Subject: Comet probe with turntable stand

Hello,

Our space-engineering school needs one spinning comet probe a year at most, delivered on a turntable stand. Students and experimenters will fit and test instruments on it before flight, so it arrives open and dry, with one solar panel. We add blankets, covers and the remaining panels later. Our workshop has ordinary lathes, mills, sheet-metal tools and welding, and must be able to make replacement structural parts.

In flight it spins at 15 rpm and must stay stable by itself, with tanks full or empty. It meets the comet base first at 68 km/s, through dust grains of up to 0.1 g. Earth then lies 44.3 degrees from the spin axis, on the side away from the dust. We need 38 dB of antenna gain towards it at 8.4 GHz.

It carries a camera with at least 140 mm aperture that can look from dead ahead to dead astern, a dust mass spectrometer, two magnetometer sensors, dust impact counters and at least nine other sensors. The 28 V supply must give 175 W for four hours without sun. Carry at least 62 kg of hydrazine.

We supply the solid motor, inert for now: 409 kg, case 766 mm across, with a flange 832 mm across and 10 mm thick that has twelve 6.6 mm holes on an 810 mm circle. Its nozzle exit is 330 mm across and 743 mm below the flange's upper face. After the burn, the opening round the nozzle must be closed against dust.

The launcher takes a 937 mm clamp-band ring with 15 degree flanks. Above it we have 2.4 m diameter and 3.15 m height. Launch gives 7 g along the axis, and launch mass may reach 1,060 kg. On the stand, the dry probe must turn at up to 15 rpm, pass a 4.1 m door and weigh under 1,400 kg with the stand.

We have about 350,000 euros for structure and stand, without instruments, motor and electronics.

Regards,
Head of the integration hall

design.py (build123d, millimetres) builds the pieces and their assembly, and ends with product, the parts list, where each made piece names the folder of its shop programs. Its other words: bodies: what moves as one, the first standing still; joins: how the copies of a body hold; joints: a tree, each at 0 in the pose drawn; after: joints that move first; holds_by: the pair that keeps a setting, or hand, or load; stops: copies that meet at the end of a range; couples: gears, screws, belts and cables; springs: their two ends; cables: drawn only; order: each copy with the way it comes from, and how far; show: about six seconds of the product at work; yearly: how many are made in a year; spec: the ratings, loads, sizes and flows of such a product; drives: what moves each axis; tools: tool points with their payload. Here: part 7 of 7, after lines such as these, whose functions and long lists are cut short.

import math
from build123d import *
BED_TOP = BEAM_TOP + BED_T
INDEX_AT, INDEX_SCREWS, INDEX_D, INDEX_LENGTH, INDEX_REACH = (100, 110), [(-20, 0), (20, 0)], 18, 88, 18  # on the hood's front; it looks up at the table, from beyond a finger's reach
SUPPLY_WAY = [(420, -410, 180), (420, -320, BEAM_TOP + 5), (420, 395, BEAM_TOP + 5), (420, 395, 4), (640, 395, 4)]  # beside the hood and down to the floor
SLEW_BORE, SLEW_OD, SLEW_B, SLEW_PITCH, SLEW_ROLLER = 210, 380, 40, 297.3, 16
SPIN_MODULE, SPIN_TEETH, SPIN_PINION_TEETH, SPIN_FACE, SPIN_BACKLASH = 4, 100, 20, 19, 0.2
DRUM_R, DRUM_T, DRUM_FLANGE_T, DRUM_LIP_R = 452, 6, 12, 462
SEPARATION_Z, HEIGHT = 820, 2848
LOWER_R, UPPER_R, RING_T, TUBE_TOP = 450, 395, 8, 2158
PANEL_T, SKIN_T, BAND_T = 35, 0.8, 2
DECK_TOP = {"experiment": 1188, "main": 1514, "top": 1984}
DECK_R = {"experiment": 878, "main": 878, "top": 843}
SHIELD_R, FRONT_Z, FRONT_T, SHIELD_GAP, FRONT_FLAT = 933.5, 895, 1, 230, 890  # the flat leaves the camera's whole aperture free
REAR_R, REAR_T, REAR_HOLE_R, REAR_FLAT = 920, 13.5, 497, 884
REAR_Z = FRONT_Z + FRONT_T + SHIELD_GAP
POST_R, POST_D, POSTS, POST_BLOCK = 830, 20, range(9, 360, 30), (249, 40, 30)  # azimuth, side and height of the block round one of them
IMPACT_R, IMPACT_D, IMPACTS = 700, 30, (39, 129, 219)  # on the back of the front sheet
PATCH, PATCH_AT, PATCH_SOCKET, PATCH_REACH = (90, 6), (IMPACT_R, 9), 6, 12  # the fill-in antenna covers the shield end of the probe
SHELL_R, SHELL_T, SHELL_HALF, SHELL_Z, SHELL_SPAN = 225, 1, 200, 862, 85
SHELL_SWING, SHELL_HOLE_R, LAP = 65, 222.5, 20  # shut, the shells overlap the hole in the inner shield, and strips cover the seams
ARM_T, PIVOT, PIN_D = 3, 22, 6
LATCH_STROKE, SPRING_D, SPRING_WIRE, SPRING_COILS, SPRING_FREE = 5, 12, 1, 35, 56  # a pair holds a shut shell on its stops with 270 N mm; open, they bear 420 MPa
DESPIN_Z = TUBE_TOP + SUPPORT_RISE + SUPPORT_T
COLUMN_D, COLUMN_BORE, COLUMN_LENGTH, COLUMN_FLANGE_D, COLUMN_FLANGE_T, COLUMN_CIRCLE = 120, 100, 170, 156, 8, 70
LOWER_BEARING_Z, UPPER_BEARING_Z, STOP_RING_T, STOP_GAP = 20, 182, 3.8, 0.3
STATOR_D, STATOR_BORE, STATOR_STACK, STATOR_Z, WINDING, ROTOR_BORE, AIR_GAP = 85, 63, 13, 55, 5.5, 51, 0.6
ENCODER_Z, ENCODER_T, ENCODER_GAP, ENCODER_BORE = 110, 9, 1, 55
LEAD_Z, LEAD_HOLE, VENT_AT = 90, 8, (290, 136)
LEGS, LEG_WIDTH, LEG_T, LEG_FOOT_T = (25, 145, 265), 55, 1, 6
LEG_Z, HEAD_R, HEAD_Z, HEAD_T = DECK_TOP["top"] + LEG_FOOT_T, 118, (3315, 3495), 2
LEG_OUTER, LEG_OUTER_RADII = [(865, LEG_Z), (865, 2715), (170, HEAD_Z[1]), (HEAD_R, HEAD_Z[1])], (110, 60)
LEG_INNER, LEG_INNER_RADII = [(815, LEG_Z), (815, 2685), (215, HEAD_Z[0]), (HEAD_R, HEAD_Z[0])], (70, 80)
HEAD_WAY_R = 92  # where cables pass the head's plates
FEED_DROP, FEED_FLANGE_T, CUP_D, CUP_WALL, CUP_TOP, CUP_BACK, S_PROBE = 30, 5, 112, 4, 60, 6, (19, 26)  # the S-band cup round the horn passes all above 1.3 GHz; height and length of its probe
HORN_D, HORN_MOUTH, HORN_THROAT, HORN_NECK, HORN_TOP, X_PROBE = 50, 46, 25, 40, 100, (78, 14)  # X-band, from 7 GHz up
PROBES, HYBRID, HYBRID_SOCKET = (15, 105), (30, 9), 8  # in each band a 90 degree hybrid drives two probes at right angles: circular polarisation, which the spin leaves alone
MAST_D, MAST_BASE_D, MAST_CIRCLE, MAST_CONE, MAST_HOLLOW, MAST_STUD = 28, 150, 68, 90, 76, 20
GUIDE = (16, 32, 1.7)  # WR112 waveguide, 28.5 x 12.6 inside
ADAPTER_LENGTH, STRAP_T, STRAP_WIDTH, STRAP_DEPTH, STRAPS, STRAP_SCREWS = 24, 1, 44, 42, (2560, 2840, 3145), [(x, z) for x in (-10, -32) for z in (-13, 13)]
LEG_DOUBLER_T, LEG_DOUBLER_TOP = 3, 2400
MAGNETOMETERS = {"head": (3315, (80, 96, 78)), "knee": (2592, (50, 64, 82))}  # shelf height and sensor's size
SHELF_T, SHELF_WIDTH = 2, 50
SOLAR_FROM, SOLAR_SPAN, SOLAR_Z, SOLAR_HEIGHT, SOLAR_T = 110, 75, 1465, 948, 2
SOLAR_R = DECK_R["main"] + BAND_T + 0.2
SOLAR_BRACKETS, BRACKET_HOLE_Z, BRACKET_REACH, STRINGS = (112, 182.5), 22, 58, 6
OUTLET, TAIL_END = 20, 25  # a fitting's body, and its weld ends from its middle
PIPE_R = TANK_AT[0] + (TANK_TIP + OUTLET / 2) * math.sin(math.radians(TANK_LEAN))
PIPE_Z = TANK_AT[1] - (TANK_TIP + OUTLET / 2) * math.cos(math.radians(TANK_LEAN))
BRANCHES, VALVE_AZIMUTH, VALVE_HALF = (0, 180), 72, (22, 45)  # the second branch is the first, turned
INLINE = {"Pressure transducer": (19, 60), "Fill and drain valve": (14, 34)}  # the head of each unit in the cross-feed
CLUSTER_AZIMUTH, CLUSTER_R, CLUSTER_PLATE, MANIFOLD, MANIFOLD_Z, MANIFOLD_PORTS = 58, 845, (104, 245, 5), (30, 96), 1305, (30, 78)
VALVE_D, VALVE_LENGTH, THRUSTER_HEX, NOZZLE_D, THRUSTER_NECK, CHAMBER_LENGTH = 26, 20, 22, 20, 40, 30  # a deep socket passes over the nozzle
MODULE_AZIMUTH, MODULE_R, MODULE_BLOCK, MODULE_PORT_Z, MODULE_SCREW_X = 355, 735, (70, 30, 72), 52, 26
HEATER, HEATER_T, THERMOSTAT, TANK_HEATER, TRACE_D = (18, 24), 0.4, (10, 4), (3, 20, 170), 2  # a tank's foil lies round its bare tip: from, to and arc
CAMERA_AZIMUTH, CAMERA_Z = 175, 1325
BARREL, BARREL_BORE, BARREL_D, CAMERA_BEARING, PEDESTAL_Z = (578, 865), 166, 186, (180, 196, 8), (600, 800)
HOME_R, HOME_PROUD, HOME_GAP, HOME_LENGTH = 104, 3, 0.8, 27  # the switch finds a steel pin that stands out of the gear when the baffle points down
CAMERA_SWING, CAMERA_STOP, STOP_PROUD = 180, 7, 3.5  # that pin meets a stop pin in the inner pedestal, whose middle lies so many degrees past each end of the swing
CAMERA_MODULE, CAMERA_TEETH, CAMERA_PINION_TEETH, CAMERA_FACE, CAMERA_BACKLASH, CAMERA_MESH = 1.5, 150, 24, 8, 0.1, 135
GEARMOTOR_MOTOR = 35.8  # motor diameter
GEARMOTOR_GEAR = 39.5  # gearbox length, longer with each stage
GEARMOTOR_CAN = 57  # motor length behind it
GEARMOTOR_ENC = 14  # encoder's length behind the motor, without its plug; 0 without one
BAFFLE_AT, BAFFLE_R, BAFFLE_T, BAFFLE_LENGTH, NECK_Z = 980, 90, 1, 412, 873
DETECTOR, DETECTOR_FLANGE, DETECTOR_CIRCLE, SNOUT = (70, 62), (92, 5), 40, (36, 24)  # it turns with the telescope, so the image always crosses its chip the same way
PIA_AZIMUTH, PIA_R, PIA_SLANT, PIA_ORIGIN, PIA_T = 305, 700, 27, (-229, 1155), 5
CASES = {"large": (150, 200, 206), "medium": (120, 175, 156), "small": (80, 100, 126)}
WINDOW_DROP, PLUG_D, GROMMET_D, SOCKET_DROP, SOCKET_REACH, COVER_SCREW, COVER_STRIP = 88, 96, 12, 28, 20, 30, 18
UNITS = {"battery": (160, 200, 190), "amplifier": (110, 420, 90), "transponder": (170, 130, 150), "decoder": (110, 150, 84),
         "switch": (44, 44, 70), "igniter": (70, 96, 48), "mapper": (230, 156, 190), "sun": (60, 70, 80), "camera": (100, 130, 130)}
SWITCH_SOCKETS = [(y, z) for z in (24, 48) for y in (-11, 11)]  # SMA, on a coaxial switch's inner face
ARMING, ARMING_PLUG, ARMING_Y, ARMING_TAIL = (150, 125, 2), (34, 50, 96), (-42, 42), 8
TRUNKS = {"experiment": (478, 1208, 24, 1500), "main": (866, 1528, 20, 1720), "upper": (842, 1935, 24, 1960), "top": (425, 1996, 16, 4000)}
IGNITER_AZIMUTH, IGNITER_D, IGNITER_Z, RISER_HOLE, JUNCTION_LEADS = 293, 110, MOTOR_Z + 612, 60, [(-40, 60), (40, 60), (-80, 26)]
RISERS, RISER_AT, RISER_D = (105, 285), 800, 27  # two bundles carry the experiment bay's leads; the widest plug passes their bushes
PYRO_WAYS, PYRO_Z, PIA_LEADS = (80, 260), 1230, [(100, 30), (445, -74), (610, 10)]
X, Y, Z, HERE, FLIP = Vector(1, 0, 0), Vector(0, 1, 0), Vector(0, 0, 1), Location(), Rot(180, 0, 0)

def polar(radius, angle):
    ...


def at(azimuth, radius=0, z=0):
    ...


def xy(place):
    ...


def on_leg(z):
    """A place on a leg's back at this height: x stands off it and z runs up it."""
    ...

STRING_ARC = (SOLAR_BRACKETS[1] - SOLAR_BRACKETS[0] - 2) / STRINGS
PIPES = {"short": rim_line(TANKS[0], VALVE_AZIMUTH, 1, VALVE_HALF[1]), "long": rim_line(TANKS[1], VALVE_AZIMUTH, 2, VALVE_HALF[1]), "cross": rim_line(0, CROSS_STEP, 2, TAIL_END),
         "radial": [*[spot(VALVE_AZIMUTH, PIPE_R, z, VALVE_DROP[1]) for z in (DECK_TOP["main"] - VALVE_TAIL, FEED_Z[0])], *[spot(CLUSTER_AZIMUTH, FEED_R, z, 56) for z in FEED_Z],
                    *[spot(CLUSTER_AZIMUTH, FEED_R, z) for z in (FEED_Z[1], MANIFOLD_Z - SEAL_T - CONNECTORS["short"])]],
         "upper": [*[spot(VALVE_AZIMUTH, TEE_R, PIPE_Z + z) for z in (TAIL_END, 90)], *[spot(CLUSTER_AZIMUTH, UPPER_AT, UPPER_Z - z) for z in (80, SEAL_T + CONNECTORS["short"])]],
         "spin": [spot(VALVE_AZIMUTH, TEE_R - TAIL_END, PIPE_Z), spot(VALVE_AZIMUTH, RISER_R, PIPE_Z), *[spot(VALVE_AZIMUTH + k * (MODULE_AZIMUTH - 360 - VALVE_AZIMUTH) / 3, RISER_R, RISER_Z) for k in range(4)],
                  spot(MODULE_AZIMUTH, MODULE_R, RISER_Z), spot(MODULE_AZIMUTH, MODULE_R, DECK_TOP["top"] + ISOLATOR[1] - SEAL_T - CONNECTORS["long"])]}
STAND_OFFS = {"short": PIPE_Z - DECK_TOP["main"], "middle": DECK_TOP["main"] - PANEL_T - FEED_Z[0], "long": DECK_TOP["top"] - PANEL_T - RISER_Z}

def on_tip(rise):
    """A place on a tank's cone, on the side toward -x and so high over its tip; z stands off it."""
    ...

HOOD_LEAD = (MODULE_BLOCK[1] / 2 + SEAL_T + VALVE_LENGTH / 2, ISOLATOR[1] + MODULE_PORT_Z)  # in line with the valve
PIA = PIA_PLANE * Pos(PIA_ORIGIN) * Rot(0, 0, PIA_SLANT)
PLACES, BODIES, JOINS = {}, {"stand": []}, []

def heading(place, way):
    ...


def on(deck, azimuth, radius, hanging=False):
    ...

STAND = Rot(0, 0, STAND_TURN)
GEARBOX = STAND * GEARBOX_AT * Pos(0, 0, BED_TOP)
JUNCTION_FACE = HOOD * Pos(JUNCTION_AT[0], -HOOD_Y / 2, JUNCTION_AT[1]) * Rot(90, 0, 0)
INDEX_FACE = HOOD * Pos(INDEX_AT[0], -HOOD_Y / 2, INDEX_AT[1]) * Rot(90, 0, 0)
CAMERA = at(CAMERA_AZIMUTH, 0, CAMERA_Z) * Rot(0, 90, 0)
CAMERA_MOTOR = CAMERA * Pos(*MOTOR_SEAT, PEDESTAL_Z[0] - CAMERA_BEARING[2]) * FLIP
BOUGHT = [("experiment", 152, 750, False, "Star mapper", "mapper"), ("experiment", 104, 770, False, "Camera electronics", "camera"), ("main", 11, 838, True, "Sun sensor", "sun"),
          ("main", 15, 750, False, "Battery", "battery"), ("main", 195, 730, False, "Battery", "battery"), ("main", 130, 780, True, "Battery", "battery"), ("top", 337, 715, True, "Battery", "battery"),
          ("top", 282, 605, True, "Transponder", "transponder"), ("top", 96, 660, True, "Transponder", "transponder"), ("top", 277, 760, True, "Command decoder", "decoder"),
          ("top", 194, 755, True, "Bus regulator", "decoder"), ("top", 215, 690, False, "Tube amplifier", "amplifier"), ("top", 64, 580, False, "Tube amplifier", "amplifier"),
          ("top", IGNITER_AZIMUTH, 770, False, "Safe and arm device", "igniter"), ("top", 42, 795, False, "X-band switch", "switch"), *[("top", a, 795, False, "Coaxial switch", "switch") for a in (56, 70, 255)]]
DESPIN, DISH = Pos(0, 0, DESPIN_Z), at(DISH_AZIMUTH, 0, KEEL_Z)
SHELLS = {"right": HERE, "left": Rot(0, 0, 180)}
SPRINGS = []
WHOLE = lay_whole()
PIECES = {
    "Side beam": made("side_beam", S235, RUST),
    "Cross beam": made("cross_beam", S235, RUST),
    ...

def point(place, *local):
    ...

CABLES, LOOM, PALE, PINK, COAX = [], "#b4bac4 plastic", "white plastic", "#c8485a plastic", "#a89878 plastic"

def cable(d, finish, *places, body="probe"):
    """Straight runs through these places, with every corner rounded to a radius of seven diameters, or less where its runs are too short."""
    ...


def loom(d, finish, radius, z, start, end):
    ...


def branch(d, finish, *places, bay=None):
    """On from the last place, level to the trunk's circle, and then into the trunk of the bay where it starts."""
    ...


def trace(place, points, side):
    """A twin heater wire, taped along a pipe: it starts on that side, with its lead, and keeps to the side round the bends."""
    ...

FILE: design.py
def lay_harness():
    for bay, finish, start, end in (("experiment", LOOM, 0, 360), ("main", LOOM, -20, 314), ("upper", LOOM, -8, 322), ("upper", PINK, 322, 352), ("top", PALE, 0, 360)):
        radius, z, d, _ = TRUNKS[bay]
        loom(d, finish, radius, z, start, end)
    trunk = lambda bay, azimuth, out=0, up=0: at(azimuth, TRUNKS[bay][0] + out, TRUNKS[bay][1] + up)
    cable(16, LOOM, trunk("upper", 342), trunk("main", 342))
    for azimuth in RISERS:
        branch(RISER_D, "black plastic", trunk("upper", azimuth), at(azimuth, RISER_AT, 1850), at(azimuth, RISER_AT, 1370), bay="experiment")
    cable(8, PALE, trunk("upper", 262), trunk("upper", 269, 26), trunk("upper", 274, 26, 66), trunk("upper", 274, -60, 66), trunk("top", 274, 0, 5))

    for k, plug in enumerate(PLACES["Connector pair"][:-1]):
        branch(8, (PALE, PINK, PALE, LOOM)[k % 4], plug * Pos(0, 32), plug * Pos(0, 62))
    plug = PLACES["Connector pair"][-1]
    cable(6, PALE, plug * Pos(0, 32), plug * Pos(0, 82), trunk("upper", 312, 30), trunk("upper", 312))
    for deck, azimuth, radius, hanging, _, kind in BOUGHT:
        top = on(deck, azimuth, radius, hanging) * Pos(0, 0, UNITS[kind][2] + 16)
        branch(6, PALE, top, top * Pos(0, 0, 26), bay={"top": "upper", "main": "experiment"}[deck] if hanging else deck)
    for size, (depth, _, height) in CASES.items():
        for head in PLACES[f"{size.capitalize()} sensor"]:
            branch(8, PALE, head * Pos(-depth / 2 - SOCKET_REACH, 0, height - SOCKET_DROP))
    for place in PIA_LEADS:
        branch(5, PALE, PIA * Pos(*place, -PIA_T - 1), PIA * Pos(*place, -60))
    for plug in PLACES["Arming plug"]:
        branch(6, PINK, plug * Pos(0, 0, -ARMING_TAIL), plug * Pos(0, 0, -40))
    rear = CAMERA_MOTOR * Pos(0, -0.2 * GEARMOTOR_MOTOR, -GEARMOTOR_GEAR - GEARMOTOR_CAN - GEARMOTOR_ENC - 4)
    branch(4, PALE, rear, rear * Pos(0, 0, -30), at(CAMERA_AZIMUTH + 14, 745, rear.position.Z))
    detector = CAMERA * Pos(0, 0, BARREL[0] - CAMERA_FACE - DETECTOR[1])  # its lead leaves on the axis, and takes the half turn as twist over a free length of 300
    branch(6, PALE, detector, detector * Pos(0, 0, -34), at(CAMERA_AZIMUTH - 12, TRUNKS["experiment"][0], CAMERA_Z), at(CAMERA_AZIMUTH - 26, TRUNKS["experiment"][0] + 50, CAMERA_Z - 40))
    CABLES[-1]["through"][0][0] = "camera"
    home = PLACES["Home switch"][0] * Pos(0, 0, HOME_LENGTH)
    branch(3, PALE, home, home * Pos(0, 0, 30), home * Pos(-24, 170, 30))
    front = [(azimuth, 3, PINK, FRONT_Z + FRONT_T + 16) for azimuth in IMPACTS] + [(PATCH_AT[1], 4, COAX, FRONT_Z + PATCH_REACH)]
    for azimuth, d, finish, socket in front:  # up a post, and round the rim of the rear sheet
        post, gap, band = POST_R - (POST_D + d + 1) / 2, REAR_Z + REAR_T + 6, DECK_R["experiment"] + BAND_T + 4
        way = [(0, IMPACT_R, socket), (0, IMPACT_R, FRONT_Z + 40), (0, post, FRONT_Z + 40), (0, post, REAR_Z - 50), (2, post, REAR_Z - 12), (3, REAR_R + 5, REAR_Z - 12), (5, REAR_R + 5, gap), (7, band, gap), (7, band, TRUNKS["experiment"][1] + 24)]
        branch(d, finish, *[at(azimuth + turn, r, z) for turn, r, z in way])

    for turn in BRANCHES:
        coil = at(VALVE_AZIMUTH + turn, PIPE_R, PIPE_Z + 48)
        branch(4, PALE, coil, coil * Pos(0, 0, 20), coil * Pos(0, 50, 20))
        for z in MANIFOLD_PORTS:
            valve = at(CLUSTER_AZIMUTH + turn, CLUSTER_R + 9, MANIFOLD_Z + z) * Pos(0, -VALVE_D / 2)
            branch(4, PALE, valve, valve * Pos(0, -CLUSTER_PLATE[0] / 2 - 8))
    for thruster in PLACES["Thruster"][2:4]:
        valve = thruster * Pos(VALVE_D / 2, 0, VALVE_LENGTH / 2)
        branch(4, PALE, valve, valve * Pos(40, 0))
    gauge = PLACES["Pressure transducer"][0] * Pos(0, 0, STAND_OFFS["short"] + OUTLET / 2 + INLINE["Pressure transducer"][1])
    branch(4, PALE, gauge, gauge * Pos(0, 0, 20), gauge * Pos(0, 50, 20))
    for side, (hood,), thruster in zip((-1, 1), (PLACES["Thruster hood"], PLACES["Left thruster hood"]), PLACES["Thruster"][-2:]):
        branch(4, PALE, thruster * Pos(side * VALVE_D / 2, 0, VALVE_LENGTH / 2), *[hood * Pos(HOOD_LEAD[0] + x, side * y, HOOD_LEAD[1]) for x, y in ((8, 36), (0, 62), (0, 120))])
    for heater in PLACES["Block heater"][:-2]:
        lead = heater * Pos(THERMOSTAT[0] / 2, 0, THERMOSTAT[1] / 2)
        branch(TRACE_D, PINK, lead, lead * Pos(44, 0))
    for side, heater, thruster in zip((1, -1), PLACES["Block heater"][-2:], PLACES["Thruster"][-2:]):  # round the manifold, into the thruster's lead
        way = [(THERMOSTAT[0] / 2, THERMOSTAT[1] / 2), (MODULE_BLOCK[0] / 2 + 9, 10)]
        cable(TRACE_D, PINK, *[heater * Pos(side * x, 0, z) for x, z in way], *[thruster * Pos(-side * x, 0, VALVE_LENGTH / 2) for x in (way[1][0], VALVE_D / 2)])
    for tank in PLACES["Tank heater"]:
        lead = tank * on_tip(sum(TANK_HEATER[:2]) / 2) * Pos(0, THERMOSTAT[0] / 2, THERMOSTAT[1] / 2)
        branch(TRACE_D, PINK, lead, lead * Pos(0, 50))
    along = Vector(polar(1, VALVE_AZIMUTH + 90))
    for which, side in (("short", Z), ("long", Z), ("cross", Z), ("radial", along), ("upper", along), ("spin", Z / 2 - along)):
        for place in PLACES[f"{which.capitalize()} pipe"]:
            trace(place, PIPES[which], side)
    for puller, azimuth in zip(PLACES["Pin puller"], PYRO_WAYS):
        branch(4, PINK, puller * Pos(0, 0, 40), puller * Pos(0, 0, 90), at(azimuth, LOWER_R - 24, puller.position.Z), at(azimuth, LOWER_R - 24, PYRO_Z))
    arm, edge = PLACES["Safe and arm device"][0], (SOLAR_R + SOLAR_T + 1.6, SOLAR_Z + 4)
    cable(4, PINK, arm * Pos(-UNITS["igniter"][0] / 2, 0, 24), arm * Pos(-300, 0, 24), at(IGNITER_AZIMUTH, UPPER_R + 50, IGNITER_Z), at(IGNITER_AZIMUTH, IGNITER_D / 2, IGNITER_Z))
    loom(3, PINK, *edge, SOLAR_FROM - 1, SOLAR_BRACKETS[1] - 2)
    for string in PLACES["Solar string"] + PLACES["Short solar string"]:
        cable(2, PINK, *[string * at(STRING_ARC / 2, r, z) for r, z in ((SOLAR_R + SOLAR_T + 0.7, 2), (edge[0], -6))])
    branch(3, PINK, at(SOLAR_FROM - 1, *edge), at(SOLAR_FROM - 4, *edge), at(SOLAR_FROM - 4, edge[0] + 2, 1556), bay="main")

    down, winding = DESPIN_Z + 24, (STATOR_D + STATOR_BORE) / 4
    branch(4, PALE, *[DESPIN * at(120, r, z) for r, z in ((winding, STATOR_Z + STATOR_STACK + WINDING), (winding, LEAD_Z), (110, LEAD_Z))], at(120, 110, down))
    branch(4, PALE, *[DESPIN * at(90, r, ENCODER_Z + ENCODER_T / 2 + 1) for r in (COLUMN_BORE / 2, 110)], at(90, 110, down))

    def up_leg(d, azimuth, side, *places):
        y, middle = side * ((LEG_WIDTH + d + 1) / 2 + LEG_DOUBLER_T), (LEG_OUTER[0][0] + LEG_INNER[0][0]) / 2
        run = [(TRUNKS["top"][0], side * 60, LEG_Z + 14), (middle, side * 60, LEG_Z + 14), (middle, y, LEG_Z + 90), *[(x, y if w is None else w, z) for x, w, z in places]]
        cable(d, COAX if azimuth != LEGS[2] else "#4a414e plastic", *[Rot(0, 0, azimuth) * Pos(p) for p in run])

    knee = (840, None, 2700)
    up_leg(4, LEGS[2], 1, knee, (400, None, 3180), (380, 36, MAGNETOMETERS["head"][0] + SHELF_T))
    up_leg(4, LEGS[2], -1, (840, None, 2480), (898, -29, 2530), (898, -29, MAGNETOMETERS["knee"][0] + SHELF_T))
    under_head = [(260, None, 3325), (200, None, 3280), (150, 0, 3280), (HEAD_WAY_R, 0, 3280)]
    up_leg(4, LEGS[1], 1, knee, *under_head, (HEAD_WAY_R, 0, 3420), (0, 0, 3465), (0, 0, HEAD_Z[1] + MAST_CONE - MAST_STUD))
    beside = [(on_leg(z) * Pos(3, -22, 0)).position for z in (2480, LEG_OUTER[1][1], 3220)]  # the waveguide, under its straps
    leg, seat = Rot(0, 0, LEGS[0]), Rot(0, 0, LEGS[0]) * Pos(0, 0, HEAD_Z[0])
    levels, port, inlet = [HORN_TOP + HYBRID[1] * k for k in (0.5, 1.5)], HYBRID[0] / 2 + HYBRID_SOCKET, PROBES[0] - 90
    to_hybrid = [at(a, r, HEAD_Z[0] + z).position for a, r, z in ((0, HEAD_WAY_R, 64), (inlet, 76, 84), (inlet, 76, levels[1]), (inlet, port, levels[1]))]
    up_leg(4, LEGS[0], -1, (840, None, 2420), (868, None, 2450), *beside, (on_leg(3260) * Pos(0, -36, 0)).position, *under_head, *to_hybrid)
    for level, radius, z in zip(levels, (HORN_NECK / 2 + 12, CUP_D / 2 + 12), (X_PROBE[0], S_PROBE[0])):  # two lines of equal length from each hybrid
        for azimuth in PROBES:
            cable(3, COAX, *[seat * at(azimuth, *p) for p in ((port, level), (radius + 16, level), (radius + 16, z), (radius, z))])
    low, high = [[end * Pos(0, GUIDE[1] / 2 + y, ADAPTER_LENGTH - 5) for y in (10, 50)] for end in PLACES["Guide adapter"]]
    cable(4, COAX, *high, leg * Pos(145, 40, 3534), leg * Pos(HEAD_WAY_R, 0, 3534), *[seat * at(a, r, levels[0]) for a, r in ((0, HEAD_WAY_R), (inlet, 50), (inlet, port))])
    switch, floor = PLACES["X-band switch"][0], DECK_TOP["top"] + 4
    out, spare, first, _ = [[switch * Pos(-UNITS["switch"][0] / 2 - HYBRID_SOCKET - x, y, z) for x in (0, 44)] for y, z in SWITCH_SOCKETS]
    far, near = [[amplifier * Pos(0, -UNITS["amplifier"][1] / 2 - y, 56) for y in (0, 40)] for amplifier in PLACES["Tube amplifier"]]
    cable(6, COAX, *near, *first[::-1])
    cable(6, COAX, *far, *[at(azimuth, TRUNKS["top"][0] + 30, floor) for azimuth in range(190, 44, -14)], at(38, 480, floor), at(38, 640, floor), *spare[::-1])
    cable(6, COAX, *out, out[1] * Pos(0, -60), *low[::-1])
    patch = PLACES["Test antenna"][0] * Pos(0, 26)
    branch(4, COAX, patch, patch * Pos(0, 0, -100))
    drop = [at(azimuth, r, z) for azimuth, r, z in ((298, 466, SEPARATION_Z - DRUM_FLANGE_T - 4), (298, 464, 700), (302.5, 467, 610), (304, 467, 565))]
    cable(8, PALE, *drop[:3])  # the clamp band's bonding lead hangs free, with its plug
    cable(22, LOOM, *drop[2:])

    motor = PLACES["Turntable motor"][0] * Pos(-95, 0, 124)
    for x, out in JUNCTION_LEADS[:2]:
        start = [JUNCTION_FACE * Pos(x, 0, z) for z in (26, out)]
        below = lambda place, z: Pos(*xy(place), z)
        onward = [below(start[1], 180), below(motor, 180), motor] if x < 0 else [below(start[1], 180), *[STAND * Pos(p) for p in SUPPLY_WAY]]
        cable(8, "black rubber", *start, *onward, body="stand")
    cable(4, "black rubber", INDEX_FACE * Pos(0, -INDEX_LENGTH / 2, INDEX_REACH), INDEX_FACE * Pos(0, -92, INDEX_REACH), *[JUNCTION_FACE * Pos(x, y, INDEX_REACH + 8) for x, y in ((-80, -94), (-80, 0))], JUNCTION_FACE * Pos(-45, 0, INDEX_REACH + 8), body="stand")


lay_harness()

product = {
    "name": "Comet probe on its ground stand",
    "yearly": 1,
    "pieces": PIECES,
    "bodies": BODIES,
    # Welds are TIG, and orbital TIG on the pipes; glue is epoxy, and retaining compound on the camera's bearings and pinion.
    # Every screw goes in with a thread-locker, which no join lists
    "joins": JOINS,
    "joints": [
        {"name": "spin", "type": "hinge", "on": "stand", "moves": "probe", "at": [0, 0, BED_TOP + SLEW_B / 2], "axis": [0, 0, 1]},
        {"name": "spin pinion", "type": "hinge", "on": "stand", "moves": "spin pinion", "at": point(GEARBOX, 0, 0, 100), "axis": [0, 0, 1]},
        {"name": "despin", "type": "hinge", "on": "probe", "moves": "dish", "at": point(DESPIN, 0, 0, UPPER_BEARING_Z), "axis": [0, 0, 1]},
        {"name": "camera", "type": "hinge", "on": "probe", "moves": "camera", "at": point(CAMERA, 0, 0, PEDESTAL_Z[1]), "axis": heading(CAMERA, Z), "range": [0, CAMERA_SWING]},
        {"name": "camera pinion", "type": "hinge", "on": "probe", "moves": "camera pinion", "at": point(CAMERA_MOTOR, 0, 0, 0), "axis": heading(CAMERA, Z)},
        *[{"name": f"{name} latch", "type": "slide", "on": "probe", "moves": f"{name} latch", "at": list(PLACES["Pin puller"][k].position), "axis": heading(side, Y), "range": [0, LATCH_STROKE], "holds_by": "load"}
          for k, (name, side) in enumerate(SHELLS.items())],
        *[{"name": f"{name} shell", "type": "hinge", "on": "probe", "moves": f"{name} shell", "at": point(side, PIVOT, 0, SHELL_Z - PIVOT), "axis": heading(side, Y), "range": [0, SHELL_SWING],
           "after": {f"{name} latch": LATCH_STROKE}, "holds_by": [f"Puller pin-{k + 1}", f"Shell arm-{2 * k + 1}"]} for k, (name, side) in enumerate(SHELLS.items())],
    ],
    # A puller's pin is held by a shear pin until its charge fires; a shut shell is held on its stops by its two springs.
    "stops": [{"joint": f"{name} shell", "at": angle, "between": [f"Shell arm-{2 * k + 1}", f"Stop pin-{2 * k + 1}"]} for k, name in enumerate(SHELLS) for angle in (0, SHELL_SWING)],
    "couples": [
        {"follows": "spin pinion", "drive": "spin", "ratio": -SPIN_TEETH / SPIN_PINION_TEETH, "between": ["Spin pinion-1", "Spin gear-1"]},
        {"follows": "camera pinion", "drive": "camera", "ratio": -CAMERA_TEETH / CAMERA_PINION_TEETH, "between": ["Camera pinion-1", "Camera gear-1"]},
    ],
    "drives": [
        {"joint": "spin", "by": ["Worm gearbox-1", "Gearbox shaft-1"], "rated": 190, "peak": 380, "speed": 90},  # 40 N m at 75 rpm, through 5:1
        {"joint": "despin", "by": ["Despin stator-1", "Despin rotor-1"], "rated": 1.4, "peak": 3.9, "speed": 180},  # direct drive; it runs at 15 rpm, and 30 rpm needs 6 V of back-EMF
        {"joint": "camera", "by": ["Camera gearbox-1", "Camera motor shaft-1"], "rated": 17, "peak": 25, "speed": 45},  # 3 N m at 47 rpm, through 6.25:1
    ],
    "tools": [{"on": "Flat mirror-1", "at": point(CAMERA, 0, 0, BAFFLE_AT), "payload_kg": 0}],
    "springs": SPRINGS,
    # Main bus, 28 V, 7 A: from the bus regulator, along one trunk in each bay; every board has its own fuse and makes its own 5 V, 0.5 A.
    # The regulator draws on four fused batteries of 15 V, 16 Ah, and on the solar drum, of whose 190 W one panel of 35 W is fitted at this stage.
    # Despin motor (0.7 A, 2 A peak): the drive board on the top platform, by the top trunk. No lead crosses the joint.
    # The absolute encoder, 0.0014 degrees a step, commutates it from standstill, and the sun sensor's pulse, once a turn, sets the beam's direction.
    # Camera motor (1 A, 2 A peak, pulsed to 24 V), its encoder and the home switch: a drive board of the box at 170 degrees, by the experiment trunk; the other is its spare.
    # Switch boards, 48 channels of 1 A; each channel is live only while its board is armed too:
    #   each latch valve has two, for its opening and its shutting coil (0.7 A), on two boards;
    #   each thruster has three, on three boards: one for each of its two valves in series, and one for its catalyst heater (0.2 A each);
    #   the other 20 feed experiments, transponders, attitude sensors and coaxial switches.
    # Hydrazine heaters, 62 W with all on: 5 W on each tank, 3 W on each manifold, latch valve and unit of the cross-feed, and 1.5 W a metre along every pipe.
    #   They are always live, from a current limiter of 3 A in the regulator. Each foil has its thermostats, and a pipe's wire is switched with the foil at its end.
    # Pin pullers and the safe and arm device: a channel each, 7 A for 3 ms, of both firing boards in the box at 170 degrees, through the arming plugs.
    #   A relay in the command decoder, which no controller works, charges the boards' banks and closes their plus side; the controller closes only the return.
    # Data boards: the signals of experiments, star mapper and pressure transducer. Impact board, in the box at 350 degrees: the three impact sensors, each by a screened lead.
    # Two risers take the experiment bay's leads through the main platform.
    # The two tube amplifiers, 2.3 A each and one at a time, have current limiters of their own in the regulator.
    # Radio: X-band from either amplifier through the X-band switch and the waveguide to the horn's hybrid and its two probes;
    #   S-band from the coaxial switches to the cup's hybrid and its two probes, the helix, the fill-in antenna on the front sheet and the test antenna.
    # Solid motor: the safe and arm device fires its igniter by a transfer line through the tube's wall.
    # Stop: the two latch valves cut off the thrusters, and the arming plugs open the circuits of pin pullers and igniter. No axis has a brake.
    # Stand, 48 V, 12 A: from its hand controller, which holds the fuse, the driver and the stop button and is left out, by the junction box to the motor.
    # The motor's tacho and the index switch go back the same way; the driver ramps the table in 3 s, and the slip hub gives way at 400 N m if the motor stops dead.
    "cables": CABLES,
    "order": WHOLE.steps,
    "show": [
        {"move": {"left latch": LATCH_STROKE}, "seconds": 0.1},
        {"move": {"left shell": SHELL_SWING}, "seconds": 0.4},
        {"move": {"right latch": LATCH_STROKE}, "seconds": 0.1},
        {"move": {"right shell": SHELL_SWING}, "seconds": 0.4},
        {"move": {"spin": 360, "despin": -360, "camera": CAMERA_SWING}, "seconds": 4, "steady": True},
        {"move": {"spin": 450, "despin": -450, "camera": 90}, "seconds": 1, "steady": True},
    ],
    # 960 kg at launch, less 69 kg of hydrazine and an estimated 45 kg of covers, blankets and solar drum, plus an estimated 400 kg of stand
    "spec": {"grams": 1246000, "volts": 28,
             "flows": [{"of": "hydrazine", "bar": 22, "in": point(PLACES["Tank cone"][0], 0, 0, 0), "out": point(PLACES["Thruster"][0], 0, 0, 66), "bore": 3}],
             "loads": [{"in": "Tank cone-1", "bar": 22}, {"on": "Motor case-1", "newtons": 28000, "way": [0, 0, -1]}]},  # the motor's weight at 7 g
}
